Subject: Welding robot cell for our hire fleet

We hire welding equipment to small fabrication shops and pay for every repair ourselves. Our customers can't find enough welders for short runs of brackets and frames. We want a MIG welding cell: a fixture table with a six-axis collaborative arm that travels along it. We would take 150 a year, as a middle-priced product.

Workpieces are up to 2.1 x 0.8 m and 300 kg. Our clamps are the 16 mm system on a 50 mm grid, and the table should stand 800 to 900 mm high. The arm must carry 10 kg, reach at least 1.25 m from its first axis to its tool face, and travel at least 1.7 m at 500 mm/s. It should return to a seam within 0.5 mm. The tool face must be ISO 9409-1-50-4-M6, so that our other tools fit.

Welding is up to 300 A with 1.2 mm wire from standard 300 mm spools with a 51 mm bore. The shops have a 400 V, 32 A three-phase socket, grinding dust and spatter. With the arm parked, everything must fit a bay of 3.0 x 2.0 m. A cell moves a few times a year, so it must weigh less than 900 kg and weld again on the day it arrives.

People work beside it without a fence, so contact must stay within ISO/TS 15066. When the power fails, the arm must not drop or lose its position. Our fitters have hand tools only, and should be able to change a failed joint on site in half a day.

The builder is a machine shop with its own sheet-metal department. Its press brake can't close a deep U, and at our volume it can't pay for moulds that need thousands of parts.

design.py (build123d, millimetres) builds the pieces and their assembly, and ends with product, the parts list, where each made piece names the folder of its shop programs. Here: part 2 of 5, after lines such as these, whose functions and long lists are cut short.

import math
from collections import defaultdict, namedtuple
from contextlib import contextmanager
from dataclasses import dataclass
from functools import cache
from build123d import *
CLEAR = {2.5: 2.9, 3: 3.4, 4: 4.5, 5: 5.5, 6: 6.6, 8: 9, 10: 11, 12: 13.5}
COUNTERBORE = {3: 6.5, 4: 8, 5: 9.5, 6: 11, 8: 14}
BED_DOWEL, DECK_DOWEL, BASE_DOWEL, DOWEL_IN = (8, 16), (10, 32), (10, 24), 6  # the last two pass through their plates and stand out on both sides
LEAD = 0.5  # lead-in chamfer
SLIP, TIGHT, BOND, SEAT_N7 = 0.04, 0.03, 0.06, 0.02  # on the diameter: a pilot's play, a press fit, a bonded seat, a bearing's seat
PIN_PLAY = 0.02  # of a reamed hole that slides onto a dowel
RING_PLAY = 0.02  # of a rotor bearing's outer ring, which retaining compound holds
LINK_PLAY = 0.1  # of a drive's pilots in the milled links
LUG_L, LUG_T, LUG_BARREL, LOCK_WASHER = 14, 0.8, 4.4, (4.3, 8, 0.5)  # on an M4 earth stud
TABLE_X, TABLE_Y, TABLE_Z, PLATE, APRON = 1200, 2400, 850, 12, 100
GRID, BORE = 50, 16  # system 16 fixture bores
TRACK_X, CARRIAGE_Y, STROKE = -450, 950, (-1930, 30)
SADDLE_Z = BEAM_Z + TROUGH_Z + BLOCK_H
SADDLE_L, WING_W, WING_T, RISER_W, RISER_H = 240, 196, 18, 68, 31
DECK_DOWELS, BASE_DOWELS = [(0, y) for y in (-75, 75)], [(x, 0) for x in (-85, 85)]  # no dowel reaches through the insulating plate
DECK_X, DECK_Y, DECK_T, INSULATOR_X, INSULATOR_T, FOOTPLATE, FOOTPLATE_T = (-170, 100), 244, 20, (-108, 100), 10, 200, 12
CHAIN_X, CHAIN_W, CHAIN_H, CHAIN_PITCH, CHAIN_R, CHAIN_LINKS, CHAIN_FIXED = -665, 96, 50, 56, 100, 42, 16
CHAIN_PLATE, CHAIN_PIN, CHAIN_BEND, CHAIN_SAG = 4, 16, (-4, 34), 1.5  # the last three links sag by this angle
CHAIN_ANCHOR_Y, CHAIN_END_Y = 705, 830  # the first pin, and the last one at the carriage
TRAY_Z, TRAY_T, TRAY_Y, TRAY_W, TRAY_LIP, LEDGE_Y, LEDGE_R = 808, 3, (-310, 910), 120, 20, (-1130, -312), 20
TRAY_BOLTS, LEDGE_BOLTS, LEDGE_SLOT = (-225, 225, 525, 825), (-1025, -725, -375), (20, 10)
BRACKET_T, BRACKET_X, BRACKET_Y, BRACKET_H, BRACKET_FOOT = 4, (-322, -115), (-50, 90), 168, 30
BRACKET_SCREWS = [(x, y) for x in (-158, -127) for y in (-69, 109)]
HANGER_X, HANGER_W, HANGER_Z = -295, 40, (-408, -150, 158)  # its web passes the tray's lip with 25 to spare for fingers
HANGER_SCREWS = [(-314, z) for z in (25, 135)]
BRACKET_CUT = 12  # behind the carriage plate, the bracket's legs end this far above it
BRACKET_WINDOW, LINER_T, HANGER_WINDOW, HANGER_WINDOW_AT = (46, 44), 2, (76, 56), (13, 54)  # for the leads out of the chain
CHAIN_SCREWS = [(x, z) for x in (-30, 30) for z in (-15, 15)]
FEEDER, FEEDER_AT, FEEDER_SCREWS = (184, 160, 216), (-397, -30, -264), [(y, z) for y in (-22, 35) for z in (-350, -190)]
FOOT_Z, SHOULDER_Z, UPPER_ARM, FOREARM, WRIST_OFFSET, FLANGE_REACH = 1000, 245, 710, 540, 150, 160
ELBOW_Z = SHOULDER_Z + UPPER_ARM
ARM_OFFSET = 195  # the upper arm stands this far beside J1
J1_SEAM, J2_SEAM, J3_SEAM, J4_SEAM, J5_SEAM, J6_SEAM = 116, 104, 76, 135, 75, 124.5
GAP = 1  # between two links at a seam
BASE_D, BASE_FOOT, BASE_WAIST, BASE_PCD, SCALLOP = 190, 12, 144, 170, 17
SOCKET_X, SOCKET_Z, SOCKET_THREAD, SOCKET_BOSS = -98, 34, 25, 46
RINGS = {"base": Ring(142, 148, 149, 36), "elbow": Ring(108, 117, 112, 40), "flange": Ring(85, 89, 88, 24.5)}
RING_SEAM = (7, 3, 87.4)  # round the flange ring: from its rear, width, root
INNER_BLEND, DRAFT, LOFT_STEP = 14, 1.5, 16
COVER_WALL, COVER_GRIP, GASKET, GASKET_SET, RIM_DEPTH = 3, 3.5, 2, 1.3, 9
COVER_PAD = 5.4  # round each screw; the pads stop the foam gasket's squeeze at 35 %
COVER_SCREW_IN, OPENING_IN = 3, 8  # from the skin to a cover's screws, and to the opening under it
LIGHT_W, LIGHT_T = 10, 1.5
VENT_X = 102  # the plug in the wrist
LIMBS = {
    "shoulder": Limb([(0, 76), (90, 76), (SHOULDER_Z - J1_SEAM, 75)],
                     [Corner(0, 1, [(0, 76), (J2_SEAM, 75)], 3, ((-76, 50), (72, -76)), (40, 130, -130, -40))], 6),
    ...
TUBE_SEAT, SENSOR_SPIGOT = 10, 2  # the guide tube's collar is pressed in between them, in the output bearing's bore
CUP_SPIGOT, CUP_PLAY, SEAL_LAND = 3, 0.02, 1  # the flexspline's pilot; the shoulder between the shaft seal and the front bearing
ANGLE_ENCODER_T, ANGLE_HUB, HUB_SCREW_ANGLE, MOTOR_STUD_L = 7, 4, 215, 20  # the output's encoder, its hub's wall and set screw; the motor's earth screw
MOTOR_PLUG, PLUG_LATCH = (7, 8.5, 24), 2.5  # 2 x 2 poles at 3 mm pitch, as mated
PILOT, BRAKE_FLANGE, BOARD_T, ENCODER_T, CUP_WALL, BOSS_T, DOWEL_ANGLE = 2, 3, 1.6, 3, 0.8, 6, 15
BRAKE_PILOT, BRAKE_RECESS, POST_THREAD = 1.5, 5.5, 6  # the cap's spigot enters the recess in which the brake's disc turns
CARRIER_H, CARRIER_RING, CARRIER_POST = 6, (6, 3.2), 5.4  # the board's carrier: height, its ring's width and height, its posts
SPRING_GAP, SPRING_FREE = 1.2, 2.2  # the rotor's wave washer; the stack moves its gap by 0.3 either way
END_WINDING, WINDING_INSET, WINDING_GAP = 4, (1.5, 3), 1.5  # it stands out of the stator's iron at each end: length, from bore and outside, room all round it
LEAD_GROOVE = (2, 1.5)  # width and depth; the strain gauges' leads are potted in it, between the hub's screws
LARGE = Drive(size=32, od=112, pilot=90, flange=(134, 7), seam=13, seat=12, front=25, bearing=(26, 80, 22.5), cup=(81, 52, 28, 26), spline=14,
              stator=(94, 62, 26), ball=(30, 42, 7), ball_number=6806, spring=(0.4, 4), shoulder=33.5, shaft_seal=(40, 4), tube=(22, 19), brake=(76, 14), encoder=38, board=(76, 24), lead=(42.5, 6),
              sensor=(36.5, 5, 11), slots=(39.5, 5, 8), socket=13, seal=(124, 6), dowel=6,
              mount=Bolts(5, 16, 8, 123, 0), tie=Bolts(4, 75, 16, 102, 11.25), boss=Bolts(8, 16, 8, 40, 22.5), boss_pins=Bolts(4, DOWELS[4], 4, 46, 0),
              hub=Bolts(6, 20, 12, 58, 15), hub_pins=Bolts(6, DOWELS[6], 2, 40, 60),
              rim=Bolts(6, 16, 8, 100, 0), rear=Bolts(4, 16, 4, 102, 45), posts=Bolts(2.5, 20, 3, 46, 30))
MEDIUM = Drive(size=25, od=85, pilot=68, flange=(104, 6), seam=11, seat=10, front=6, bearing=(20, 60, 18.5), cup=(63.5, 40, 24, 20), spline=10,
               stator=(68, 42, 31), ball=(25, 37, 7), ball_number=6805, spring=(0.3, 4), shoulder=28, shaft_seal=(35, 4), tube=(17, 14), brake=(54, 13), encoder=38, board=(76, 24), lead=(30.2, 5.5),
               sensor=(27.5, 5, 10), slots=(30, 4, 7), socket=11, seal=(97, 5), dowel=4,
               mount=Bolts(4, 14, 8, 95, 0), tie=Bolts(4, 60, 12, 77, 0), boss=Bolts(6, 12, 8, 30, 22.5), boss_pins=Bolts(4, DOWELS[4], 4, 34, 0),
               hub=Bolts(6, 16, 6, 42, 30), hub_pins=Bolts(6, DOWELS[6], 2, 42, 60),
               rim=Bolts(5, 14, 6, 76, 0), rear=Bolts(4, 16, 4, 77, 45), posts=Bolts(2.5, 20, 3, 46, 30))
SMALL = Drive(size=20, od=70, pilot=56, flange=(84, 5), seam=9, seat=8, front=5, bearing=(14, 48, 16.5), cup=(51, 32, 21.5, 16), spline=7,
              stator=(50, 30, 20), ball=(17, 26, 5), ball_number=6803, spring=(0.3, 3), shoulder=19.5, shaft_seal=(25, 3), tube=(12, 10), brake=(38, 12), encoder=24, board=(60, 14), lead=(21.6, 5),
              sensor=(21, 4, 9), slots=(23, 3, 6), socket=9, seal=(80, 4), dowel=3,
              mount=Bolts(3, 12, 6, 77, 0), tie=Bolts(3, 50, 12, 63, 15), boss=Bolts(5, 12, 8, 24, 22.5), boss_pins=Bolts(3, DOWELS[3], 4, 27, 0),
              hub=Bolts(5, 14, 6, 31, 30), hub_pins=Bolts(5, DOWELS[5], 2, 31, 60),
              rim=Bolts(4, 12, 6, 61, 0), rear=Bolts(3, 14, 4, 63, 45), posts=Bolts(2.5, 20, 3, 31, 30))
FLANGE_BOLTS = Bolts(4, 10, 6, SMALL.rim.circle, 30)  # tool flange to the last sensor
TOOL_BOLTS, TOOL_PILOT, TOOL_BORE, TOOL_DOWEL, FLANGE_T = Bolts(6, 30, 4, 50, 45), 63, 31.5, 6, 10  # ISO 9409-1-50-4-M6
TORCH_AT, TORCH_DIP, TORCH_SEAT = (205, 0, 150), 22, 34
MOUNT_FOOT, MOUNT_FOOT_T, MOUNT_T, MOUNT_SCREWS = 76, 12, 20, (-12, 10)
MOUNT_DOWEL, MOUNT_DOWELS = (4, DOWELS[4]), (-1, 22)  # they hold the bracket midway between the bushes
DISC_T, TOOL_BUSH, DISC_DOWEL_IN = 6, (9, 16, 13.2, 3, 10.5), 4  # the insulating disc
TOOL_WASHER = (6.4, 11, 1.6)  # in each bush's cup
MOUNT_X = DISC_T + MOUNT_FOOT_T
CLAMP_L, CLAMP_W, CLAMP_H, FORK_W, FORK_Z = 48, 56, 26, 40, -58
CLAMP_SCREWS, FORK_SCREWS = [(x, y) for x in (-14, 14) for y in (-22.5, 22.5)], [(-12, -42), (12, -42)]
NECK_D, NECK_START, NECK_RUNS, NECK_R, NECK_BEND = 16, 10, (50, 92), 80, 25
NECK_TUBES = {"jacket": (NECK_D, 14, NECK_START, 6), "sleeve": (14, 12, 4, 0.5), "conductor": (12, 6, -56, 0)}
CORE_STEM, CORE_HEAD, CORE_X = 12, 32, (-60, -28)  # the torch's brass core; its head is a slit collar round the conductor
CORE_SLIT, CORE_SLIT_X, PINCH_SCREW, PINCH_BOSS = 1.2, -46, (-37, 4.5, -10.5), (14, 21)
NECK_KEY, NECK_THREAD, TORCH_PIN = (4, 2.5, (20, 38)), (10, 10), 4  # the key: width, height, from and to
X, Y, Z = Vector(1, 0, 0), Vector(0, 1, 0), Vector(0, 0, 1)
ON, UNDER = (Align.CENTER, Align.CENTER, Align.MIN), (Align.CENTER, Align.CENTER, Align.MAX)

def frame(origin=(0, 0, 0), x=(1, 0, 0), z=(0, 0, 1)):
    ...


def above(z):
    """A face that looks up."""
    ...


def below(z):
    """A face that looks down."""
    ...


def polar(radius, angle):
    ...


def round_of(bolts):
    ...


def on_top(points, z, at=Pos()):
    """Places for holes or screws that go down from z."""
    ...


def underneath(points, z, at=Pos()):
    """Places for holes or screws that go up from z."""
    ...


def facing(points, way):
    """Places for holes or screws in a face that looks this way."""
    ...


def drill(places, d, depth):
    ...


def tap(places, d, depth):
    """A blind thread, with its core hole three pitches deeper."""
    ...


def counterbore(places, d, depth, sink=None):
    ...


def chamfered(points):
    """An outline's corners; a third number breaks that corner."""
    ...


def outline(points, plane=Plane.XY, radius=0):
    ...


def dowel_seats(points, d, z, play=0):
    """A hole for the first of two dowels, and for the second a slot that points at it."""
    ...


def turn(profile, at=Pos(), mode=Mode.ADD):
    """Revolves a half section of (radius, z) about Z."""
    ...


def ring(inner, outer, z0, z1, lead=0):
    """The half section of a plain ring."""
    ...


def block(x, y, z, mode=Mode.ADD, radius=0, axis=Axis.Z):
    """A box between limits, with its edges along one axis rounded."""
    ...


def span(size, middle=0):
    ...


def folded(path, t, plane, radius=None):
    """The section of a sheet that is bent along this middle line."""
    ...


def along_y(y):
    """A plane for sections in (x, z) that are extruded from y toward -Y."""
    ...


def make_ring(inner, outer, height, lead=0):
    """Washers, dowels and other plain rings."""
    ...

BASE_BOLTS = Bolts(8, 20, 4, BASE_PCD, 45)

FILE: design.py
def chain_pins(travel=0):
    """Each pin's (y, z), from the fixed end to the carriage, with the carriage this far from where it is drawn."""
    low = TRAY_Z + CHAIN_H / 2

    def laid(first, bend):
        def point(s):
            turned = min(max(s, 0), math.pi * CHAIN_R) / CHAIN_R
            return bend - CHAIN_R * math.sin(turned) - min(s, 0) + max(s - math.pi * CHAIN_R, 0), low + CHAIN_R * (1 - math.cos(turned))

        stations = [bend - first]
        for _ in range(CHAIN_LINKS - 3):
            s = stations[-1] + CHAIN_PITCH
            for _ in range(4):
                s += CHAIN_PITCH - math.dist(point(s), point(stations[-1]))
            stations.append(s)
        pins = [point(s) for s in stations]
        for slope in (-CHAIN_SAG, 0, CHAIN_SAG):
            pins.append(tuple(a + b for a, b in zip(pins[-1], polar(CHAIN_PITCH, slope))))
        return pins

    bend = -CHAIN_FIXED * CHAIN_PITCH
    for _ in range(12):
        bend += (CHAIN_END_Y + travel - laid(CHAIN_ANCHOR_Y, bend)[-1][0]) / 2
    return laid(CHAIN_ANCHOR_Y, bend)


APRON_BOLT_Z = TABLE_Z - APRON + GRID / 2
ANCHOR_SCREWS = [(CHAIN_X + x, CHAIN_ANCHOR_Y + CHAIN_PITCH - 8) for x in (-25, 25)]


@cache
def make_chain_tray(ends, lip, bolts):
    """X is measured from the rear apron, Z from the tray's floor. Without a lip it is the ledge, which carries on the tray's floor and outer edge."""
    t, width, drop = TRAY_T, TRAY_W, TRAY_Z - APRON_BOLT_Z
    path = [(-t / 2, -drop - 20), (-t / 2, -t / 2), (t / 2 * bool(lip) - width, -t / 2)] + [(t / 2 - width, lip)] * bool(lip)
    with BuildPart() as part:
        extrude(folded(path, t, along_y(ends[1])), ends[1] - ends[0], dir=(0, -1, 0))
        drill(facing([(0, y, -drop) for y in bolts], (1, 0, 0)), CLEAR[12], t)
        if lip:
            drill(on_top([(x + TABLE_X / 2, y) for x, y in ANCHOR_SCREWS], 0), CLEAR[5], t)
        else:
            fillet(part.edges().filter_by(Axis.Z).group_by(Axis.X)[0].sort_by(Axis.Y)[0], LEDGE_R)
            with BuildSketch(Plane.YZ):
                with Locations(*[(y, -drop) for y in range(bolts[0], bolts[-1], GRID) if min(abs(y - bolt) for bolt in bolts) > GRID]):
                    SlotOverall(*LEDGE_SLOT, rotation=90)
            extrude(amount=-t, mode=Mode.SUBTRACT)
    return part.part


CHAIN_END_AT = (CHAIN_X - TRACK_X, TRAY_Z + CHAIN_H / 2 + 2 * CHAIN_R - SADDLE_Z - RISER_H - DECK_T)  # on the bracket: x, z


@cache
def make_feeder_bracket(leg=False):
    """A hat section, measured from J1's axis at the carriage plate's top. It is too deep for the brake, so its far leg is welded on."""
    t, (x0, x1), (y0, y1), (cx, cz) = BRACKET_T, BRACKET_X, BRACKET_Y, CHAIN_END_AT
    near = [(y0 - BRACKET_FOOT, t / 2), (y0 + t / 2, t / 2), (y0 + t / 2, BRACKET_H - t / 2), (y1, BRACKET_H - t / 2)]
    path = [(y1 - t / 2, BRACKET_H - t), (y1 - t / 2, t / 2), (y1 + BRACKET_FOOT, t / 2)] if leg else near
    with BuildPart() as part:
        extrude(folded(path, t, Plane.YZ.offset(x0)), x1 - x0, dir=(1, 0, 0))
        block((x0, DECK_X[0] - 2), span(400), (-1, BRACKET_CUT), Mode.SUBTRACT)
        block((-275, -205), span(400), (112, 148), Mode.SUBTRACT, 5, Axis.Y)
        block(span(BRACKET_WINDOW[0], cx), span(400), span(BRACKET_WINDOW[1], cz), Mode.SUBTRACT, 5, Axis.Y)
        drill(on_top(BRACKET_SCREWS, t), CLEAR[6], t)
        drill(facing([(cx + x, y0, cz + z) for x, z in CHAIN_SCREWS], (0, -1, 0)), CLEAR[5], t)
        for y, way in ((y0, -1), (y1, 1)):
            drill(facing([(x, y, z) for x, z in HANGER_SCREWS], (0, way, 0)), CLEAR[6], t)
    return part.part


@cache
def make_feeder_hanger():
    """A channel inside the bracket, whose web and far flange run on down behind the feeder."""
    t, (low, cut, top) = BRACKET_T, HANGER_Z
    y0, y1, web = BRACKET_Y[0] + 1.5 * t, BRACKET_Y[1] - 1.5 * t, HANGER_X - t / 2
    with BuildPart() as part:
        extrude(folded([(HANGER_X - HANGER_W, y0), (web, y0), (web, y1), (HANGER_X - HANGER_W, y1)], t, Plane.XY.offset(low)), top - low, dir=(0, 0, 1))
        block((HANGER_X - HANGER_W, HANGER_X), (y0 - t, y0 + 2 * t), (low, cut), Mode.SUBTRACT)
        for y, way in ((y0 - t / 2, -1), (y1 + t / 2, 1)):
            drill(facing([(x, y, z) for x, z in HANGER_SCREWS], (0, way, 0)), CLEAR[6], t)
        drill(facing([(HANGER_X, y, z) for y, z in FEEDER_SCREWS], (1, 0, 0)), CLEAR[6], t)
        block(span(3 * t, web), *map(span, HANGER_WINDOW, HANGER_WINDOW_AT), Mode.SUBTRACT, 8, Axis.X)
    return part.part


@cache
def make_cable_bush():
    """It lines the bracket's window, and its flange lies under the heads of the chain end's screws."""
    wide, high = BRACKET_WINDOW
    with BuildPart() as part:
        block(span(wide + 28), span(high + 4), (0, LINER_T), radius=4)
        block(span(wide - 0.6), span(high - 0.6), (0.3 - BRACKET_T, 0), radius=5)
        block(span(wide - 3.4), span(high - 3.4), span(20), Mode.SUBTRACT, 4)
        drill(on_top(CHAIN_SCREWS, LINER_T), CLEAR[5], LINER_T)
    return part.part


@cache
def make_edge_grommet():
    with BuildPart() as part:
        for lip, z in ((0, span(BRACKET_T)), (2, (BRACKET_T / 2, BRACKET_T / 2 + 1.5)), (2, (-BRACKET_T / 2 - 1.5, -BRACKET_T / 2))):
            block(*(span(size + lip) for size in HANGER_WINDOW), z, radius=8 + lip / 2)
        block(*(span(size - 4) for size in HANGER_WINDOW), span(20), Mode.SUBTRACT, 6)
    return part.part


FEEDER_FEET = [(HANGER_X - BRACKET_T - FEEDER_AT[0], y - FEEDER_AT[1], z - FEEDER_AT[2]) for y, z in FEEDER_SCREWS]
TORCH_SOCKET = (58, -42)
FEEDER_SOCKETS, WIRE_INLET = [(58, 30), (74, 52), (56, 52), (76, 14)], (0, FEEDER[1] / 2 + 12, -20)  # weld lead, control, gas and air; the conduit's coupling


@cache
def make_feeder():
    x, y, z = (size / 2 for size in FEEDER)
    with BuildPart() as part:
        Box(*FEEDER)
        fillet(part.edges(), 9)
        block((-60, 35), span(30, -20), (z - 14, z), Mode.SUBTRACT, 8)
        for groove in (-y + 22, y - 22):
            block(span(2 * x + 2), span(1.5, groove), (z - 1.5, z), Mode.SUBTRACT)
        with Locations(*[(-x - 5, -y + 22, h) for h in (-z + 25, z - 35)]):
            Box(16, 20, 14)
        with Locations(*facing(FEEDER_FEET, (1, 0, 0))):
            Cylinder(10, 20, align=UNDER)
        with Locations(*facing([(x - 2, -y + 24, -z + 50)], (1, 0, 0))):
            Cylinder(12, 46, align=ON)
        for at, radius in zip([TORCH_SOCKET, *FEEDER_SOCKETS], (15, 12, 7, 7, 7)):
            with Locations(*on_top([at], z - 2)):
                Cylinder(radius, 6, align=ON)
        with Locations(*facing([WIRE_INLET], Y)):
            Cylinder(9, 14, align=UNDER)
        drill(facing(FEEDER_FEET, (1, 0, 0)), 6, 14)
    return part.part


# ================================================================ the arm's skin
def radius_at(rows, s):
    """The radius at s, on a curve through the rows that never overshoots them."""
    rates = [(b[1] - a[1]) / (b[0] - a[0]) for a, b in zip(rows, rows[1:])]
    if not 0 < s < rows[-1][0]:
        return rows[0][1] if s <= 0 else rows[-1][1] + rates[-1] * min(s - rows[-1][0], LOFT_STEP * 4)
    slopes = [0, *(2 * p * q / (p + q) if p * q > 0 else 0 for p, q in zip(rates, rates[1:])), rates[-1]]
    k = max(i for i in range(len(rates)) if rows[i][0] <= s)
    (s0, a), (s1, b) = rows[k], rows[k + 1]
    t, h = (s - s0) / (s1 - s0), s1 - s0
    return (1 + 2 * t) * (1 - t) ** 2 * a + t * (1 - t) ** 2 * h * slopes[k] + t * t * (3 - 2 * t) * b + t * t * (t - 1) * h * slopes[k + 1]


def oval(inner, outer, half, full=2):
    """A section that stands on the XY plane, from the limb's inner contour to its outer one."""
    middle, along = (Vector(inner) + Vector(outer)) / 2, (Vector(inner) - Vector(outer)) / 2

    def point(k):
        c, s = math.cos(k * math.pi / 10), math.sin(k * math.pi / 10)
        swell = (abs(c) ** full + abs(s) ** full) ** (-1 / full) if c < 0 else 1
        return middle + (along * c + Vector(0, 0, half * s)) * swell

    rise, lean = Vector(0, 0, half * math.pi / 10), along.normalized() * half * math.pi / 10 * math.tan(math.radians(DRAFT))
    return Wire([Edge.make_spline([point(k) for k in range(k0, k0 + 11)], [(rise - lean) * way, (rise + lean) * -way], parameters=list(range(11)), scale=False)
                 for k0, way in ((0, 1), (10, -1))])


def corner_sections(limb, corner, wall):
    """Sections that fan round a corner, from the barrel's end into the limb: (inner, outer, half width, fullness)."""
    along = lambda x: radius_at(limb.rows, corner.x + corner.way * x) - wall
    barrel = lambda y: radius_at(corner.barrel, y) - wall
    blend = INNER_BLEND + wall

    def inside(p):
        x, y = p.X, p.Y
        dx, dy = x - barrel(y), y - along(x)
        if dx >= blend and dy >= blend or (dx < blend and dy < blend and math.hypot(blend - dx, blend - dy) < blend) or min(dx, dy) > 0 and max(dx, dy) >= blend:
            return False
        return (max(-x, 0) / barrel(y)) ** corner.full + (max(-y, 0) / along(x)) ** corner.full < 1

    def crossing(start, way, near, far):
        state = inside(start + way * near)
        for _ in range(40):
            half = (near + far) / 2
            near, far = (half, far) if inside(start + way * half) == state else (near, half)
        return start + way * near

    bend = [0, 0, 0.1, 0.35, 0.65, 0.9, *[1] * 8, 0.9, 0.65, 0.35, 0.1, 0, 0]  # how much each step turns; the rest of it runs straight on
    pivot = corner.barrel[0][1] + 22
    start, turn, rows = Vector(pivot, pivot + 4 * LOFT_STEP), 0, []
    for k, turning in enumerate([*bend, 0]):
        way = Vector(-math.cos(turn), -math.sin(turn))
        inner, outer = crossing(start, way, 0, 0.9 * pivot), crossing(start, way, 0.9 * pivot, 4 * pivot)
        middle, share = (inner + outer) / 2, math.sin(turn) ** 2
        rows.append((*(Vector(corner.x + corner.way * p.X, p.Y) for p in (inner, outer)), barrel(middle.Y) * (1 - share) + along(middle.X) * share, 2 + (corner.full - 2) * 0.6 * math.sin(2 * turn) ** 4))
        start += (Vector(0, -1) if k < len(bend) / 2 else Vector(1, 0)) * LOFT_STEP * (1 - turning)
        turn += math.pi / 2 * turning / sum(bend)
    return rows


@cache
def skin(name, wall=0):
    """A limb's outer body, or with a wall the room inside it: one loft that runs on past both seams."""
    limb = LIMBS[name]
    first, *last = [corner_sections(limb, corner, wall) for corner in limb.corners]
    x0 = first[-1][0].X
    x1 = last[0][-1][0].X if last else max(limb.rows[-1][0], x0) + 2 * LOFT_STEP
    count = round((x1 - x0) / LOFT_STEP)
    straight = [((x, r), (x, -r), r) for k in range(1, count + (not last)) for x in [x0 + (x1 - x0) * k / count] for r in [radius_at(limb.rows, x) - wall]]
    return Solid.make_loft([oval(*row) for row in first + straight + (last[0][::-1] if last else [])])


def cover_plane(name, k=0):
    """The seat of a cover: its Z points out of the limb, its X along the seam toward the limb's middle."""
    corner = LIMBS[name].corners[k]
    a, b = (Vector(corner.x + corner.way * x, y) for x, y in corner.cut)
    along = (b - a).normalized()
    return Plane((a + b) / 2, x_dir=along, z_dir=Vector(along.Y, -along.X) * corner.way)


# ================================================================ the arm's links
Joint = namedtuple("Joint", "drive at on moves axis range speed ratio")


def joint_at(drive, seam, way, lead):
    """A drive's place in the arm: Z toward the driven link, Y toward its motor's lead."""
    return frame(Vector(seam) - Vector(way) * drive.seam, Vector(lead).cross(Vector(way)), way)

JOINTS = {
    "J1": Joint(LARGE, joint_at(LARGE, (0, 0, J1_SEAM), Z, X), "carriage", "shoulder", Z, 180, 120, 120),
    "J2": Joint(LARGE, joint_at(LARGE, (0, -J2_SEAM, SHOULDER_Z), -Y, Z), "shoulder", "upper arm", Y, 180, 120, 120),
    "J3": Joint(MEDIUM, joint_at(MEDIUM, (0, -J3_SEAM, ELBOW_Z), Y, -Z), "upper arm", "elbow", Y, 270, 180, 120),
    "J4": Joint(SMALL, joint_at(SMALL, (J4_SEAM, 0, ELBOW_Z), X, -Y), "elbow", "forearm", X, 190, 180, 120),
    "J5": Joint(SMALL, joint_at(SMALL, (FOREARM, -J5_SEAM, ELBOW_Z), -Y, -X), "forearm", "wrist", Y, 180, 180, 120),
    "J6": Joint(SMALL, joint_at(SMALL, (FOREARM + J6_SEAM, -WRIST_OFFSET, ELBOW_Z), X, Y), "wrist", "tool", X, 225, 180, 120),
}
LIMB_AT = {
    "shoulder": frame((0, 0, SHOULDER_Z), -Z, -X),
    "upper arm": frame((0, -ARM_OFFSET, SHOULDER_Z), Z, -X),
    "elbow": frame((0, 0, ELBOW_Z), X, -Z),
    "forearm": frame((FOREARM, 0, ELBOW_Z), -X, Z),
    "wrist": frame((FOREARM, -WRIST_OFFSET, ELBOW_Z), X, Z),
}


def ports(name):
    """The drive that turns a limb and the one that it holds, each with its place in the limb."""
    return [(j.drive, LIMB_AT[name].inverse() * j.at) for role in ("moves", "on") for j in JOINTS.values() if getattr(j, role) == name]


def dowel_of(bolts):
    return [polar(bolts.circle / 2, DOWEL_ANGLE)]


def seat_profile(d):
    """The bores in which a drive sits."""
    skirt = d.flange[0] / 2 + 0.5
    return [(0, -d.seat - 1), (d.od / 2, -d.seat - 1), (d.od / 2, 0, LEAD), (skirt, 0), (skirt, d.seam), (0, d.seam)]


def socket_profile(d):
    """The bores that take a drive's seal and torque sensor."""
    mouth, seal = d.seam + GAP, d.seal[0] / 2
    return [(0, mouth), (seal + LEAD, mouth), (seal, mouth + LEAD), (seal, mouth + d.seal[1]), (d.sensor_od / 2, mouth + d.seal[1], LEAD),
            (d.sensor_od / 2, d.top), (d.window / 2, d.top), (d.window / 2, d.top + d.socket + 1), (0, d.top + d.socket + 1)]


def cut_seat(d, at):
    turn(seat_profile(d), at, Mode.SUBTRACT)
    drill(on_top(round_of(d.mount), 0, at), d.mount.d, d.seat + 1)
    drill(on_top(dowel_of(d.mount), 0, at), d.dowel, d.seat + 1)


def cut_socket(d, at):
    turn(socket_profile(d), at, Mode.SUBTRACT)
    drill(underneath(round_of(d.rim), d.top, at), d.rim.d, d.socket + 1)
    drill(underneath(dowel_of(d.rim), d.top, at), d.dowel, d.socket + 1)


@cache
def cover_rim(name, k, height, inset, angles=tuple(range(0, 360, 10))):
    """Points of a cover's plane that lie inset inside the skin, as that stands at a height over the seat."""
    plane, points = cover_plane(name, k).offset(height), []
    edges = section(skin(name), plane).faces().sort_by_distance(plane.origin)[0].edges()
    edge = [complex(p.X, p.Y) for e in edges for i in range(60) for p in [plane.to_local_coords(e @ (i / 60))]]
    middle = (min(p.real for p in edge) + max(p.real for p in edge)) / 2
    edge.sort(key=lambda p: math.atan2(p.imag, p.real - middle))
    sides = [(a, (b - a) / abs(b - a)) for a, b in zip(edge, edge[1:] + edge[:1]) if abs(b - a) > 0.1]
    for angle in angles:
        way = complex(*polar(1, angle))
        p = middle + way * min((((middle - a) / along).imag - inset) / -(way / along).imag for a, along in sides if (way / along).imag < -0.01)
        points.append((round(p.real, 2), round(p.imag, 2)))
    return points


SCREW_SEAT = GASKET_SET + COVER_GRIP


def cover_screws(name, k=0):
    return cover_rim(name, k, SCREW_SEAT, COVER_SCREW_IN, LIMBS[name].corners[k].screws)


def smooth_outline(points, plane):
    with BuildSketch(plane) as sketch:
        with BuildLine():
            Spline(*points, periodic=True)
        make_face()
    return sketch.sketch


def cover_opening(name, k, plane):
    return smooth_outline(cover_rim(name, k, SCREW_SEAT, OPENING_IN), plane)


def cover_side(name, k, height):
    """All of a corner that lies beyond this height over the cover's seat."""
    return cover_plane(name, k).offset(height).location * Solid.make_box(400, 300, 150, Plane((-200, -150, 0)))


@cache
def room(name):
    """The inside of a limb as it is cast: the skin less the wall, the covers' rims and the webs for both drives."""
    (inner, socket_at), (held, seat_at) = ports(name)
    with BuildPart() as part:
        add(skin(name, LIMBS[name].wall))
        for k in range(len(LIMBS[name].corners)):
            add(cover_side(name, k, -RIM_DEPTH), mode=Mode.SUBTRACT)
            extrude(cover_opening(name, k, cover_plane(name, k).offset(-RIM_DEPTH - 3)), RIM_DEPTH + 33, dir=cover_plane(name, k).z_dir)
        reach = inner.flange[0] + 30
        webs = [(-100, inner.seam + 11), (inner.top - 7, inner.top + inner.socket)] if inner is LARGE else [(-100, inner.top + inner.socket)]
        for z0, z1 in webs:
            turn(ring(0, reach, z0, z1), socket_at, Mode.SUBTRACT)
        turn(ring(0, held.flange[0] + 45, -held.seat, 120), seat_at, Mode.SUBTRACT)
        if name == "wrist":
            turn(ring(0, held.od + 3, held.cap_rear - 9, -held.seat - 9), seat_at)
        if name == "elbow":
            turn(ring(RINGS["elbow"].bore - 12, 140, held.seam - RINGS["elbow"].width - 6, 0), seat_at, Mode.SUBTRACT)
    return part.part


@cache
def make_limb(name):
    (inner, socket_at), (held, seat_at) = ports(name)
    with BuildPart() as part:
        add(skin(name))
        turn(ring(0, inner.flange[0] + 40, -120, inner.seam + GAP), socket_at, Mode.SUBTRACT)
        turn(ring(0, held.flange[0] + 45, held.seam, 140), seat_at, Mode.SUBTRACT)
        for k in range(len(LIMBS[name].corners)):
            add(cover_side(name, k, 0), mode=Mode.SUBTRACT)
        add(room(name), mode=Mode.SUBTRACT)
        cut_socket(inner, socket_at)
        cut_seat(held, seat_at)
        for k in range(len(LIMBS[name].corners)):
            tap(on_top(cover_screws(name, k), 0, cover_plane(name, k).location), 3, 6)
        if name == "elbow":
            turn(ring(RINGS["elbow"].bore, 140, held.seam - RINGS["elbow"].width, held.seam), seat_at, Mode.SUBTRACT)
        if name == "wrist":
            drill([VENT * above(2)], 5, 10)
    return part.part


VENT = frame((VENT_X, -radius_at(LIMBS["wrist"].rows, VENT_X), 0), X, -Y)
LIGHT_BOX = ((-90, -20), (-90, 20), span(LIGHT_W))


@cache
def make_cover(name, k=0):
    """It lies as on its limb."""
    plane, screws = cover_plane(name, k), cover_screws(name, k)
    with BuildPart() as hollow:
        add(skin(name, COVER_WALL))
        add(cover_side(name, k, SCREW_SEAT), mode=Mode.INTERSECT)
        drill(underneath(screws, 0, plane.location), 11, 80)
    with BuildPart() as part:
        add(skin(name))
        add(cover_side(name, k, GASKET_SET), mode=Mode.INTERSECT)
        add(hollow.part, mode=Mode.SUBTRACT)
        extrude(cover_opening(name, k, plane), SCREW_SEAT, dir=plane.z_dir, mode=Mode.SUBTRACT)
        with Locations(*on_top(screws, 0, plane.location)):
            Cylinder(COVER_PAD / 2, GASKET_SET + 0.2, align=ON)
        drill(underneath(screws, 0, plane.location), CLEAR[3], 10)
        drill(underneath(screws, SCREW_SEAT, plane.location), COUNTERBORE[3], 80)
        if name == "shoulder":
            add(light_bed(0.3), mode=Mode.SUBTRACT)
            drill(facing([(-80, 0, 0)], (-1, 0, 0)), 4, 12)  # for the light's lead
    return part.part


def light_bed(play):
    with BuildPart() as part:
        block(*[(a - play, b + play) for a, b in LIGHT_BOX])
        add(skin("shoulder", LIGHT_T), mode=Mode.SUBTRACT)
    return part.part


@cache
def make_status_light():
    with BuildPart() as part:
        add(light_bed(0))
        add(skin("shoulder"), mode=Mode.INTERSECT)
    return part.part


@cache
def make_gasket(name, k=0):
    """Closed-cell foam; it passes inside the cover's screws."""
    notches = [Pos(at) * Rot(0, 0, angle) * Pos(10, 0) for at, angle in zip(cover_screws(name, k), LIMBS[name].corners[k].screws)]
    with BuildPart() as part:
        extrude(smooth_outline(cover_rim(name, k, 0, 0.2), Plane.XY), GASKET, dir=Z)
        extrude(cover_opening(name, k, Plane.XY), GASKET, dir=Z, mode=Mode.SUBTRACT)
        with BuildSketch():
            with Locations(*notches):
                SlotCenterToCenter(20, COVER_PAD + 0.2)
        extrude(amount=GASKET, mode=Mode.SUBTRACT)
    return part.part


BASE_RING_Z = J1_SEAM - RINGS["base"].width
BASE_ROOM = [(76, 0), (67, 36), (65, J1_SEAM - LARGE.seam - LARGE.seat)]
EARTH_STUD = frame((*polar(60.5, 202.5), BASE_ROOM[-1][1]), (*polar(1, 100), 0), -Z)


def base_blank(top, bottom=0):
    """The flared foot with the socket's boss; every side leans in by the mould's draft."""
    r, waist, lean = BASE_D / 2, BASE_WAIST / 2, math.tan(math.radians(DRAFT))
    with BuildSketch(Plane.XZ) as half:
        with BuildLine():
            Polyline((waist + 0.6, 62), (waist + 0.6 - (top - 62) * lean, top), (0, top), (0, bottom), (r - bottom * lean, bottom), (r - BASE_FOOT * lean, BASE_FOOT))
            ThreePointArc((r - BASE_FOOT * lean, BASE_FOOT), (79.5, 32), (waist + 0.6, 62))
        make_face()
    revolve(half.sketch, Axis.Z)
    high = SOCKET_Z + SOCKET_BOSS / 2
    ends = [outline([(SOCKET_X + bottom + z * lean * bool(bottom), side * (SOCKET_BOSS / 2 - z * lean)) for side in (1, -1)] +
                    [(-60, side * (SOCKET_BOSS / 2 - z * lean)) for side in (-1, 1)], Plane.XY.offset(z)) for z in (bottom, high)]
    loft(ends, ruled=True)


@cache
def make_base():
    with BuildPart() as part:
        base_blank(J1_SEAM)
        turn([(0, 0), *BASE_ROOM, (0, BASE_ROOM[-1][1])], mode=Mode.SUBTRACT)
        turn(ring(RINGS["base"].bore - 1, BASE_D, BASE_RING_Z, J1_SEAM), mode=Mode.SUBTRACT)
        cut_seat(LARGE, JOINTS["J1"].at)
        drill(on_top(round_of(BASE_BOLTS), BASE_FOOT), CLEAR[8], BASE_FOOT)
        drill(underneath(round_of(BASE_BOLTS), BASE_FOOT), SCALLOP, 60)
        drill(facing([(SOCKET_X, 0, SOCKET_Z)], -X), SOCKET_THREAD, 38)
        drill([EARTH_STUD], 4, LARGE.seat)
        extrude(dowel_seats(BASE_DOWELS, BASE_DOWEL[0], 0), DOWEL_IN + 1, mode=Mode.SUBTRACT)
    return part.part


@cache
def make_earth_lug():
    with BuildPart() as part:
        with BuildSketch():
            Circle(LOCK_WASHER[1] / 2)
            Rectangle(LUG_L, 4, align=(Align.MIN, Align.CENTER))
            Circle(LOCK_WASHER[0] / 2, mode=Mode.SUBTRACT)
        extrude(amount=LUG_T)
        turn(ring(2.5, LUG_BARREL, LUG_L / 2, LUG_L), frame((0, 0, LUG_BARREL / 2 + 0.1), Y, X))
    return part.part


@cache
def make_base_socket():
    with BuildPart() as part:
        turn([(9, -14), (SOCKET_THREAD / 2, -14, 1), (SOCKET_THREAD / 2, 0), (14, 0), (14, 18), (16, 18), (16, 34, 1), (13, 34), (13, 60, 2), (0, 60), (0, 4), (9, 4)])
        with BuildSketch():
            RegularPolygon(15, 6, major_radius=False)
            Circle(12, mode=Mode.SUBTRACT)
        extrude(amount=6)
    return part.part


def ring_profile(name):
    g = RINGS[name]
    bore = g.bore / 2 + (0.15 if name != "base" else -0.35)
    rear, front = ((0.4,), ()) if g.rear < g.front else ((), (0.4,))  # the narrow end has a chamfer
    return [(bore, 0), (g.rear / 2, 0, *rear), (g.front / 2, g.width - 0.2, *front), (bore, g.width - 0.2)]


@cache
def make_green_ring(name):
    with BuildPart() as part:
        turn(ring_profile(name))
        if name == "flange":
            start, wide, root = RING_SEAM
            turn(ring(root, RINGS[name].rear + 1, start, start + wide), mode=Mode.SUBTRACT)
    return part.part


# ================================================================ joint drives: the pieces that are made
def gear_housing_profile(d):
    r, (flange, thick), bore = d.od / 2 - LINK_PLAY / 2, d.flange, d.pilot / 2
    neck = [(flange / 2, thick, LEAD), (d.od / 2, thick), (d.od / 2, d.front, LEAD)] if d.front > thick else [(flange / 2, thick, LEAD)]
    return [(bore, d.spline_front, LEAD), (r, d.spline_front, LEAD), (r, 0), (flange / 2, 0, 0.3), *neck, (bore, d.front, LEAD)]


@cache
def make_gear_housing(d):
    with BuildPart() as part:
        turn(gear_housing_profile(d))
        drill(on_top(round_of(d.tie), d.front), CLEAR[d.tie.d], d.cup[2])
        drill(on_top(round_of(d.mount), d.flange[1]), CLEAR[d.mount.d], d.flange[1])
        drill(on_top(dowel_of(d.mount), d.flange[1]), d.dowel + 0.1, d.flange[1])
    return part.part


def motor_housing_profile(d):
    r, stator, ball, face = d.od / 2 - 0.5, d.stator[0] / 2 + BOND / 2, d.ball[1] / 2 + RING_PLAY / 2, d.spline_rear
    seal, land, stop = d.shaft_seal[0] / 2, d.ball[1] / 2 - 2, d.web + d.ball[2]
    return [(stator, d.motor_end, LEAD), (r, d.motor_end, LEAD), (r, face, LEAD), (d.pilot / 2, face, LEAD), (d.pilot / 2, face - PILOT), (seal, face - PILOT, 0.3),
            (seal, stop + SEAL_LAND), (land, stop + SEAL_LAND), (land, stop), (ball, stop), (ball, d.web, 0.3), (d.recess[1] / 2, d.web), (d.recess[1] / 2, d.iron_front), (stator, d.iron_front)]


def earth_hole(d):
    """The motor's earth screw passes brake and cap, and goes into the middle of the housing's wall."""
    return [(-(d.stator[0] + d.od - 1) / 4, 0)]


@cache
def make_motor_housing(d):
    with BuildPart() as part:
        turn(motor_housing_profile(d))
        turn(ring(*d.recess, d.web, d.front_recess), mode=Mode.SUBTRACT)
        tap(on_top(round_of(d.tie), d.spline_rear), d.tie.d, d.tie.length - (d.output - d.spline_rear) + 1.5)
        tap(underneath(round_of(d.rear), d.motor_end), d.rear.d, d.rear.length - d.ball[2] - BRAKE_FLANGE + 1.5)
        tap(underneath(earth_hole(d), d.motor_end), 4, MOTOR_STUD_L - d.ball[2] - BRAKE_FLANGE)
    return part.part


def motor_cap_profile(d):
    r, spigot, ball, front = d.od / 2 - 0.5, d.stator[0] / 2, d.ball[1] / 2 + RING_PLAY / 2, d.motor_end + PILOT
    floor, pilot, rear = front - d.ball[2] - SPRING_GAP, (d.brake_bore - SLIP) / 2, d.cap_rear - BRAKE_PILOT
    return [(ball - 1.5, rear), (pilot, rear, 0.3), (pilot, d.cap_rear), (r, d.cap_rear, LEAD), (r, d.motor_end, 0.3), (spigot, d.motor_end), (spigot, front, LEAD),
            (ball, front, 0.3), (ball, floor), (ball - 1.5, floor)]


@cache
def make_motor_cap(d):
    with BuildPart() as part:
        turn(motor_cap_profile(d))
        drill(on_top(round_of(d.rear), d.motor_end), CLEAR[d.rear.d], d.ball[2])
        drill(on_top(earth_hole(d), d.motor_end), CLEAR[4], d.ball[2])
        drill(on_top([(0, d.lead[0])], d.motor_end + PILOT), d.lead[1], d.ball[2] + PILOT)
        turn(ring(*d.recess, d.rear_recess, d.motor_end + PILOT), mode=Mode.SUBTRACT)
    return part.part


def rotor_shaft_profile(d):
    bore, seat, stub, shoulder = d.tube[0] / 2 + 0.5, d.ball[0] / 2 + 0.005, (d.ball[0] - 1 + TIGHT) / 2, (d.shoulder - BOND) / 2
    rear, cap = d.brake_rear - 0.5 - ENCODER_T, d.motor_end + PILOT
    return [(bore, rear), (stub, rear, 0.3), (stub, d.cap_rear - 1), (seat, d.cap_rear - 1, 0.2), (seat, cap), (shoulder, cap, 0.3), (shoulder, d.web, 0.3), (seat, d.web),
            (seat, d.spline_rear, 0.2), (stub, d.spline_rear), (stub, d.spline_front, 0.3), (bore, d.spline_front)]


@cache
def make_rotor_shaft(d):
    with BuildPart() as part:
        turn(rotor_shaft_profile(d))
    return part.part


def sensor_profile(d, last=False):
    """The last one, under the tool flange, is no wider than its bearing, so that the flange's seal slides over it."""
    r, hub, spigot, bore = (d.od if last else d.sensor_od) / 2 - LINK_PLAY / 2, d.sensor[0], d.bearing[0] / 2 - SLIP / 2, d.tube[0] / 2 + 0.1
    return [(bore, d.output - SENSOR_SPIGOT), (spigot, d.output - SENSOR_SPIGOT, 0.3), (spigot, d.output), (hub, d.output, 0.3), (hub, d.sensor_rear), (r, d.sensor_rear, 0.3), (r, d.top, LEAD), (bore, d.top, 1)]


def sensor_slots(d):
    """Start and end angle of each slot's middle line; the spokes between them twist under torque."""
    radius, width, spoke = d.slots
    half = math.degrees((spoke + width) / 2 / radius)
    return [(60 * k + half, 60 * k + 60 - half) for k in range(6)]


def lead_grooves(d):
    """The ends of each groove's middle line, from the bore to a spoke's root."""
    return [[polar(radius, 60 * k) for radius in (d.tube[0] / 2 - 1, d.slots[0] - d.slots[1] / 2 - LEAD_GROOVE[0])] for k in range(6)]


def pin_depth(pins):
    """How deep a dowel is pressed into the output bearing's inner ring."""
    return pins.length / 2 + 0.5


@cache
def make_torque_sensor(d, last=False):
    with BuildPart() as part:
        turn(sensor_profile(d, last))
        with BuildSketch(Plane.XY.offset(d.top)):
            for start, end in sensor_slots(d):
                SlotArc(Edge.make_circle(d.slots[0], start_angle=start, end_angle=end), d.slots[1])
        extrude(amount=-d.sensor[2], mode=Mode.SUBTRACT)
        with BuildSketch(Plane.XY.offset(d.top)):
            for ends in lead_grooves(d):
                SlotArc(Edge.make_line(*ends), LEAD_GROOVE[0])
        extrude(amount=-LEAD_GROOVE[1], mode=Mode.SUBTRACT)
        counterbore(on_top(round_of(d.hub), d.top), d.hub.d, d.top - d.output)
        extrude(dowel_seats(round_of(d.hub_pins), d.hub_pins.d, d.output, PIN_PLAY), pin_depth(d.hub_pins), mode=Mode.SUBTRACT)
        drill(on_top(dowel_of(d.rim), d.top), d.dowel + 0.1, d.sensor[2])
        if last:
            drill(on_top(round_of(FLANGE_BOLTS), d.top), FLANGE_BOLTS.d, d.sensor[2])
        else:
            counterbore(underneath(round_of(d.rim), d.sensor_rear), d.rim.d, d.sensor[2])
    return part.part


def guide_tube_profile(d):
    """It keeps the harness off the rotor, and brings the joint's angle back to the output encoder, whose bearing carries its rear end."""
    (r, bore), collar, rear, front = (size / 2 for size in d.tube), (d.bearing[0] + TIGHT) / 2, d.tube_rear, d.top - LEAD_GROOVE[1] - 0.5
    low, high = d.output - TUBE_SEAT, d.output - SENSOR_SPIGOT - 0.1
    return [(bore, rear, 0.4), (r, rear, 0.4), (r, low), (collar, low, 0.3), (collar, high), (r, high), (r, front, 0.3), (bore, front, 0.4)]


@cache
def make_guide_tube(d):
    with BuildPart() as part:
        turn(guide_tube_profile(d))
    return part.part


def carrier_profile(d, height):
    return ring(d.posts.circle - CARRIER_RING[0], d.posts.circle + CARRIER_RING[0], -height, 0)


@cache
def make_board_carrier(d):
    """It is of metal, since the screws that hold the output encoder's angle clamp its posts."""
    with BuildPart() as part:
        turn(carrier_profile(d, CARRIER_RING[1]))
        with Locations(*round_of(d.posts)):
            Cylinder(CARRIER_POST / 2, CARRIER_H, align=UNDER)
        drill(on_top(round_of(d.posts), 0), CLEAR[d.posts.d], CARRIER_H)
    return part.part


NOTCH_W = 9


@cache
def make_joint_board(d):
    """The motor's plug is reached through its slot."""
    outside, bore = d.board
    with BuildPart() as part:
        with BuildSketch():
            Circle(outside / 2)
            Circle(bore / 2, mode=Mode.SUBTRACT)
            Rectangle(NOTCH_W, outside, align=(Align.CENTER, Align.MIN), mode=Mode.SUBTRACT)
            with Locations(*round_of(d.posts)):
                Circle(2.7 / 2, mode=Mode.SUBTRACT)
        extrude(amount=BOARD_T)
    return part.part


def tool_flange_profile():
    d, g = SMALL, RINGS["flange"]
    mouth, face = d.seam + GAP, d.top + FLANGE_T
    return [(d.seal[0] / 2, mouth, LEAD), (g.bore / 2, mouth, LEAD), (g.bore / 2, mouth + g.width), (g.front / 2, mouth + g.width, 0.3), (g.front / 2, face - 4, 1),
            (TOOL_PILOT / 2 - SLIP / 2, face - 4), (TOOL_PILOT / 2 - SLIP / 2, face, LEAD), (TOOL_BORE / 2, face, LEAD), (TOOL_BORE / 2, face - 6), (0, face - 6),
            (0, d.top + 1.5), (d.window / 2, d.top + 1.5), (d.window / 2, d.top), (d.od / 2, d.top), (d.od / 2, d.sensor_rear, LEAD),
            (d.sensor_od / 2, d.sensor_rear), (d.sensor_od / 2, mouth + d.seal[1], LEAD), (d.seal[0] / 2, mouth + d.seal[1])]


FLANGE_SINK = 6.5


@cache
def make_tool_flange():
    face = SMALL.top + FLANGE_T
    with BuildPart() as part:
        turn(tool_flange_profile())
        counterbore(on_top(round_of(FLANGE_BOLTS), face), FLANGE_BOLTS.d, FLANGE_T, FLANGE_SINK)
        drill(on_top(round_of(TOOL_BOLTS), face), TOOL_BOLTS.d, FLANGE_T)
        drill(on_top([(-TOOL_BOLTS.circle / 2, 0)], face), TOOL_DOWEL, FLANGE_T)
        drill(underneath(dowel_of(SMALL.rim), SMALL.top), SMALL.dowel, 4.2)
    return part.part


# ================================================================ joint drives: the parts that are bought
@cache
def make_output_bearing_outer(d):
    split, spigot = d.bearing[1] / 2 + 0.05, d.pilot / 2 - SLIP / 2
    with BuildPart() as part:
        middle = d.front + d.bearing[2] / 2
        turn([(split, d.front - PILOT), (spigot, d.front - PILOT, 0.3), (spigot, d.front), (d.od / 2, d.front), (d.od / 2, d.output, LEAD), (split, d.output),
              (split, middle + 3), (split + 3, middle), (split, middle - 3)])
        drill(on_top(round_of(d.tie), d.output), CLEAR[d.tie.d], d.bearing[2])
    return part.part


@cache
def make_output_bearing_inner(d):  # the rollers are drawn as one ridge
    bore, split, middle, tube = d.bearing[0] / 2, d.bearing[1] / 2, d.front + d.bearing[2] / 2, d.tube[0] / 2 + 0.05
    spigot, end = (d.cup[3] - CUP_PLAY) / 2, d.front - CUP_SPIGOT  # it centres the flexspline
    with BuildPart() as part:
        turn([(tube, end), (spigot, end, 0.3), (spigot, d.front), (split, d.front), (split, middle - 3), (split + 3, middle), (split, middle + 3), (split, d.output), (bore, d.output, 0.3),
              (bore, d.output - TUBE_SEAT), (tube, d.output - TUBE_SEAT)])
        drill(underneath(round_of(d.boss), d.front), d.boss.d, d.boss.length - BOSS_T + 1.5)
        drill(on_top(round_of(d.hub), d.output), d.hub.d, hub_thread(d))
        drill(underneath(round_of(d.boss_pins), d.front), d.boss_pins.d, pin_depth(d.boss_pins))
        drill(on_top(round_of(d.hub_pins), d.output), d.hub_pins.d, pin_depth(d.hub_pins))
    return part.part


def hub_thread(d):
    return d.hub.length - (d.top - d.output - d.hub.d - 0.5) + 1.5


@cache
def make_flexspline(d):
    r, boss, bore, floor = d.cup[0] / 2, d.cup[1] / 2, d.cup[3] / 2, d.front - PILOT - 0.5
    with BuildPart() as part:
        turn([(bore, d.front, 0.3), (boss, d.front), (boss, floor), (r, floor, 1), (r, d.spline_rear), (r - CUP_WALL, d.spline_rear), (r - CUP_WALL, floor - CUP_WALL, 0.6),
              (boss, floor - CUP_WALL), (boss, d.front - BOSS_T), (bore, d.front - BOSS_T)])
        drill(on_top(round_of(d.boss), d.front), CLEAR[d.boss.d], BOSS_T)
        drill(on_top(round_of(d.boss_pins), d.front), d.boss_pins.d + PIN_PLAY, BOSS_T)
    return part.part


@cache
def make_circular_spline(d):
    r, spigot, bore, front, rear = d.od / 2 - 0.5, d.pilot / 2 - SLIP / 2, d.cup[0] / 2 + 0.2, d.spline_front, d.spline_rear
    with BuildPart() as part:
        turn([(bore, rear - 1.5), (spigot, rear - 1.5, 0.3), (spigot, rear), (r, rear), (r, front), (spigot, front), (spigot, front + 1.5, 0.3), (bore, front + 1.5)])
        drill(on_top(round_of(d.tie), front), CLEAR[d.tie.d], d.spline)
    return part.part


@cache
def make_wave_generator(d):  # its ellipse and thin bearing are drawn round
    r, bore, front, rear = d.cup[0] / 2 - CUP_WALL - 0.1, (d.ball[0] - 1) / 2, d.spline_front, d.spline_rear
    hub = front + d.shaft_seal[1]  # it stands out past the shaft, and holds the seal that runs on the guide tube
    with BuildPart() as part:
        turn([(bore, rear, 0.3), (r, rear), (r, front, LEAD), (r - 7, front), (r - 7, rear + 4), (bore + 4, rear + 4), (bore + 4, hub), (bore, hub, 0.3)])
    return part.part


@cache
def make_stator(d):
    outside, bore, _ = d.stator
    with BuildPart() as part:
        turn(ring(bore, outside, d.iron_rear, d.iron_front))
        turn(ring(*d.winding, d.iron_rear - END_WINDING, d.iron_front + END_WINDING, LEAD))
    return part.part


@cache
def make_rotor(d):
    with BuildPart() as part:
        turn(ring(d.shoulder, d.stator[1] - 1.2, d.iron_rear, d.iron_front, 0.3))
    return part.part


@cache
def make_brake(d):
    r, body, bore, face = d.od / 2 - 0.5, d.brake[0] / 2, d.ball[0] / 2 + 3, d.cap_rear
    with BuildPart() as part:
        turn([(bore, d.brake_rear), (body, d.brake_rear, LEAD), (body, face - BRAKE_FLANGE), (r, face - BRAKE_FLANGE), (r, face),
              (d.brake_bore / 2, face, 0.3), (d.brake_bore / 2, face - BRAKE_RECESS), (bore, face - BRAKE_RECESS)])
        drill(on_top(round_of(d.rear), face), CLEAR[d.rear.d], BRAKE_FLANGE)
        drill(on_top([(0, d.lead[0])], face), d.lead[1], BRAKE_FLANGE)
        drill(on_top(earth_hole(d), face), CLEAR[4], BRAKE_FLANGE)
        drill(underneath(round_of(d.posts), d.brake_rear), d.posts.d, POST_THREAD)
    return part.part


@cache
def make_brake_disc(d):
    bore, hub, r, face = (d.ball[0] - 1) / 2, d.ball[0] / 2 + 2, d.brake_bore / 2 - 0.5, d.cap_rear - BRAKE_PILOT - 1
    back = d.cap_rear - BRAKE_RECESS + 0.2
    with BuildPart() as part:
        turn([(bore, d.brake_rear - 0.5), (hub, d.brake_rear - 0.5), (hub, back), (r, back), (r, face), (bore, face)])
    return part.part


def make_encoder_ring(d):
    return make_ring(d.ball[0] - 1 + TIGHT + BOND, d.encoder, ENCODER_T, 0.3)


def hub_screw(d, radius):
    return [Rot(0, 0, HUB_SCREW_ANGLE) * at for at in facing([(radius, 0, d.board_rear - ANGLE_ENCODER_T / 2)], X)]


@cache
def make_output_encoder(d):
    """Its case, behind the joint board. The guide tube centres it before it is screwed down; a key reaches the hub's set screw through it."""
    outside = d.posts.circle + 7
    with BuildPart() as part:
        turn(ring(d.tube[0] + 2 * ANGLE_HUB + 0.4, outside, d.tube_rear, d.board_rear, 0.3))
        drill(on_top(round_of(d.posts), d.board_rear), CLEAR[d.posts.d], ANGLE_ENCODER_T)
        drill(hub_screw(d, outside / 2), 3.5, outside / 2)
    return part.part


@cache
def make_output_encoder_hub(d):
    outside = d.tube[0] + 2 * ANGLE_HUB
    with BuildPart() as part:
        turn(ring(d.tube[0] + SLIP, outside, d.tube_rear, d.board_rear - 0.5, 0.3))
        drill(hub_screw(d, outside / 2), 3, outside / 2)
    return part.part


def motor_plug_at(d):
    return Pos(0, (d.brake[0] + MOTOR_PLUG[1] + 1) / 2) * below(d.cap_rear - BRAKE_FLANGE)


@cache
def make_motor_plug():
    """Socket and plug as mated. No housing passes a guide tube: a lead is threaded with its crimped contacts, which then latch into the plug, and a release tool frees them."""
    wide, high, long = MOTOR_PLUG
    with BuildPart() as part:
        block(span(wide), span(high), (0, 0.6 * long), radius=0.5)
        block(span(wide - 0.2), span(high - 0.2), (0.6 * long, long), radius=0.5)
        block(span(wide / 2), (-high / 2 - PLUG_LATCH, 0), (0.4 * long, long - 2))
    return part.part


def make_lead_sleeve(d):
    return make_ring(d.lead[1] - 1, d.lead[1], BRAKE_FLANGE + d.rear_recess - d.cap_rear)


@cache
def make_preload_spring(d):
    """As fitted, with a crest on the bearing's outer ring and a trough on the cap in each wave."""
    thick, waves = d.spring
    rise = (SPRING_GAP - thick) / 2
    edges = [Edge.make_spline([Vector(*polar(size / 2, angle), rise * (1 - math.cos(math.radians(waves * angle)))) for angle in range(0, 360, 10)], periodic=True)
             for size in (d.ball[1] - 4, d.ball[1] - 0.4)]
    with BuildPart() as part:
        add(Solid.extrude(Face.make_surface_from_curves(*edges), thick * Z))
    return part.part


@cache
def make_lip_seal(d):
    r, width, shaft = d.seal[0] / 2, d.seal[1], d.od / 2
    with BuildPart() as part:
        turn([(r, 0), (r, width, 0.3), (r - 1.5, width), (r - 1.5, 1.2), (shaft + 1.8, 1.2), (shaft + 1, width - 0.6), (shaft, width - 0.6), (shaft, width - 1.4), (shaft + 0.8, 0)])
    return part.part


@cache
def make_shaft_seal(shaft, outside, width):
    """Its lip looks toward the gear's grease."""
    r, lip = outside / 2, shaft / 2
    with BuildPart() as part:
        turn([(r, 0, 0.2), (r, width), (r - 0.8, width), (r - 0.8, 0.8), (lip + 0.8, 0.8), (lip + 0.5, width - 0.4), (lip, width - 0.4), (lip, width - 1), (lip + 0.3, 0)])
    return part.part


def seal_sizes(d):
    """Round the rotor shaft, and between the wave generator's hub and the guide tube."""
    return {"shaft seal": (d.ball[0], *d.shaft_seal), "tube seal": (d.tube[0], d.ball[0] - 1, d.shaft_seal[1])}


@cache
def make_strain_bridge():
    with BuildPart() as part:
        Box(2.6, 5, 0.6, align=ON)
    return part.part


# ================================================================ torch
# The bracket is drawn from the flange's face, X along J6; the clamp and the torch along the torch's own X.
TORCH_AXIS = Pos(TORCH_AT) * Rot(0, TORCH_DIP, 0)
FLANGE_FACE = frame((0, 0, 0), -Z, X)


def from_torch(x, z):
    p = (TORCH_AXIS * Pos(x, 0, z)).position
    return p.X, p.Z


def bracket_outline():
    return [(MOUNT_X, -34), from_torch(CLAMP_L / 2, FORK_Z - 2), from_torch(CLAMP_L / 2, -CLAMP_H), from_torch(-CLAMP_L / 2, -CLAMP_H), (MOUNT_X, 28)]


BRACKET_PANEL, PANEL_DEPTH, PANEL_R = [(30, -17), (160, 67), (144, 106), (30, 26)], 3, 5
TIE_SCREW = 60  # down the bracket's back; it takes a clip for a seam sensor's lead


def tie_screw():
    top, foot = (Vector(x, 0, z) for x, z in bracket_outline()[-2:])
    down = (foot - top).normalized()
    return facing([top + down * TIE_SCREW], Y.cross(down))


FLANGE_DOWEL, ADAPTER_DOWEL = [(-TOOL_BOLTS.circle / 2, 0)], [(TOOL_BOLTS.circle / 2, 0)]

def disc_profile():
    pilot, rim = TOOL_PILOT / 2, DISC_T - 2.2
    return [(0, 0), (pilot, 0), (pilot, -2, 0.3), (MOUNT_FOOT / 2, -2, LEAD), (MOUNT_FOOT / 2, rim, 0.3), (pilot - SLIP / 2, rim), (pilot - SLIP / 2, DISC_T, LEAD), (0, DISC_T)]


@cache
def make_insulating_disc():
    """It keeps the weld current out of the arm. It has a pilot and a blind dowel hole on each side, and the screws pass it in bushes."""
    with BuildPart() as part:
        turn(disc_profile())
        drill(on_top(round_of(TOOL_BOLTS), DISC_T), TOOL_BUSH[0], DISC_T)
        drill(underneath(FLANGE_DOWEL, 0) + on_top(ADAPTER_DOWEL, DISC_T), TOOL_DOWEL, DISC_DOWEL_IN + 0.2)
    return part.part


def tool_bush_profile():
    hole, shank, head, floor, height = TOOL_BUSH
    cup = TOOL_WASHER[1] / 2 + 0.1
    return [(3.2, -shank), (hole / 2 - 0.1, -shank, 0.3), (hole / 2 - 0.1, 0), (head / 2, 0), (head / 2, height), (cup, height), (cup, floor), (3.2, floor)]


@cache
def make_tool_bush():  # its cup surrounds the screw's head
    with BuildPart() as part:
        turn(tool_bush_profile())
    return part.part


def adapter_profile():
    return [(0, 0), (TOOL_PILOT / 2, 0), (TOOL_PILOT / 2, -2, 0.3), (MOUNT_FOOT / 2, -2, LEAD), (MOUNT_FOOT / 2, MOUNT_FOOT_T, 1), (0, MOUNT_FOOT_T)]


@cache
def make_torch_adapter():
    with BuildPart() as part:
        turn(adapter_profile())
        drill(on_top(round_of(TOOL_BOLTS), MOUNT_FOOT_T), TOOL_BUSH[0], MOUNT_FOOT_T)
        drill(on_top(ADAPTER_DOWEL, MOUNT_FOOT_T), TOOL_DOWEL, MOUNT_FOOT_T)
        counterbore(underneath([(-z, 0) for z in MOUNT_SCREWS], 0), 8, MOUNT_FOOT_T)
        extrude(dowel_seats([(-z, 0) for z in MOUNT_DOWELS], MOUNT_DOWEL[0], 0, PIN_PLAY), MOUNT_FOOT_T, mode=Mode.SUBTRACT)
    return part.part


@cache
def make_torch_bracket():
    with BuildPart() as part:
        extrude(outline(bracket_outline(), Plane.XZ), MOUNT_T / 2, both=True)
        for side in (-1, 1):
            extrude(outline(BRACKET_PANEL, along_y(side * MOUNT_T / 2), PANEL_R), PANEL_DEPTH, dir=(0, -side, 0), mode=Mode.SUBTRACT)
        tap(facing([(MOUNT_X, 0, z) for z in MOUNT_SCREWS], -X), 8, 19)
        drill(facing([(MOUNT_X, 0, z) for z in MOUNT_DOWELS], -X), MOUNT_DOWEL[0], MOUNT_DOWEL[1] / 2)
        tap(tie_screw(), 5, 14)
        drill(facing([(x, MOUNT_T / 2, z) for p in FORK_SCREWS for x, z in [from_torch(*p)]], Y), CLEAR[6], MOUNT_T)
    return part.part


def clamp_outline():
    """The saddle and its fork, in (y, z)."""
    side = [(CLAMP_W / 2, -0.5), (CLAMP_W / 2, -CLAMP_H + 6), (FORK_W / 2, -CLAMP_H + 6), (FORK_W / 2, FORK_Z), (MOUNT_T / 2 + 0.05, FORK_Z), (MOUNT_T / 2 + 0.05, -CLAMP_H)]
    return side + [(-y, z) for y, z in side[::-1]]


@cache
def make_torch_clamp():
    with BuildPart() as part:
        extrude(outline(clamp_outline(), Plane.YZ), CLAMP_L / 2, both=True)
        Cylinder(TORCH_SEAT / 2, CLAMP_L, rotation=(0, 90, 0), mode=Mode.SUBTRACT)
        tap(on_top(CLAMP_SCREWS, -0.5), 5, 10)
        drill([below(-CLAMP_H)], TORCH_PIN, CLAMP_H)  # a dowel clocks the torch's body
        drill(facing([(x, -FORK_W / 2, z) for x, z in FORK_SCREWS], -Y), CLEAR[6], FORK_W / 2)
        drill(facing([(x, FORK_W / 2, z) for x, z in FORK_SCREWS], Y), 6, FORK_W / 2)
    return part.part


def cap_outline():
    return chamfered([(CLAMP_W / 2, 0.5), (CLAMP_W / 2, CLAMP_H - 2, 3), (-CLAMP_W / 2, CLAMP_H - 2, 3), (-CLAMP_W / 2, 0.5)])


CAP_SINK = 12


@cache
def make_clamp_cap():
    with BuildPart() as part:
        extrude(outline(cap_outline(), Plane.YZ), CLAMP_L / 2, both=True)
        Cylinder(TORCH_SEAT / 2, CLAMP_L, rotation=(0, 90, 0), mode=Mode.SUBTRACT)
        counterbore(on_top(CLAMP_SCREWS, CLAMP_H - 2), 5, CLAMP_H, CAP_SINK)
    return part.part


TORCH_REAR, TORCH_NOSE, NECK_SCREW = -180, 42, 34


@cache
def make_torch_body():
    """The insulating shell round the core. It holds the neck's jacket by key and set screw; the core's pinch screw lies deep in a boss, out of a finger's reach."""
    seat, edge, (key, high, (first, _)) = TORCH_SEAT / 2, CLAMP_L / 2 + 0.2, NECK_KEY
    with BuildPart() as part:
        turn([(2.5, TORCH_REAR), (13, TORCH_REAR, 1), (15, -150), (18, -148), (18, -132), (16, -130), (20, -124), (20, -edge, 1), (seat, -edge), (seat, edge), (19, edge),
              (19, edge + 4), (15, edge + 5), (15, TORCH_NOSE, 1), (2.5, TORCH_NOSE)], FLANGE_FACE)
        with Locations(*facing([(PINCH_SCREW[0], 0, PINCH_SCREW[2])], Y)):
            Cylinder(PINCH_BOSS[0] / 2, PINCH_BOSS[1], align=ON)
        drill(facing([PINCH_SCREW], -Y), COUNTERBORE[5], PINCH_BOSS[1])
        turn(ring(0, CORE_STEM, TORCH_REAR, CORE_X[0]), FLANGE_FACE, Mode.SUBTRACT)
        turn(ring(0, CORE_HEAD, *CORE_X), FLANGE_FACE, Mode.SUBTRACT)
        for outside, _, start, _ in NECK_TUBES.values():
            turn(ring(0, outside + SLIP, start, TORCH_NOSE), FLANGE_FACE, Mode.SUBTRACT)
        block((first - 1, TORCH_NOSE), span(key + CUP_PLAY), (0, NECK_D / 2 + high + 0.2), Mode.SUBTRACT)
        drill([below(-seat)], TORCH_PIN + CUP_PLAY, 4.5)
        block((-106, -72), span(22), (15, 36), radius=4)
        turn(ring(0, 26, -114, -64, 3), Pos(0, 0, 36) * FLANGE_FACE)  # the wire brake
        with Locations(*facing([(x, -18, 0) for x in (-100, -70)], -Y)):  # teach buttons
            Cylinder(6, 4, align=ON)
        drill(facing([(NECK_SCREW, 15, 0)], Y), 5, 9)
    return part.part


PINCH_THREAD, PINCH_DEPTH = facing([(PINCH_SCREW[0], -CORE_SLIT / 2, PINCH_SCREW[2])], Y), 8.5


@cache
def make_torch_core():
    """It takes current and gas from the cable. Its head is slit, and a screw draws it tight round the neck's conductor."""
    outside, _, start, _ = NECK_TUBES["conductor"]
    (rear, front), stem, head, bore = CORE_X, CORE_STEM / 2, CORE_HEAD / 2, (outside + PIN_PLAY) / 2
    with BuildPart() as part:
        turn([(2.5, TORCH_REAR), (stem, TORCH_REAR), (stem, rear), (head, rear), (head, front), (bore, front, LEAD), (bore, start - 0.5), (2.5, start - 0.5)], FLANGE_FACE)
        block((CORE_SLIT_X, front), span(CORE_SLIT), (-head, 0), Mode.SUBTRACT)
        block((CORE_SLIT_X - CORE_SLIT, CORE_SLIT_X), (-CORE_SLIT / 2, head), (-head, 0), Mode.SUBTRACT)
        drill(facing([PINCH_SCREW], -Y), COUNTERBORE[5], head)
        drill(facing([PINCH_SCREW], Y), CLEAR[5], PINCH_SCREW[1])
        drill(PINCH_THREAD, 5, PINCH_DEPTH)
    return part.part


@cache
def make_o_ring(bore, cord):
    with BuildPart() as part:
        Torus((bore + cord) / 2, cord / 2)
    return part.part


NECK_KNEE = NECK_START + NECK_RUNS[0] + NECK_R * math.tan(math.radians(NECK_BEND / 2))
NECK_END = (Pos(NECK_START + NECK_RUNS[0], 0, -NECK_R) * Rot(0, NECK_BEND, 0) * Pos(NECK_RUNS[1], 0, NECK_R)) * FLANGE_FACE
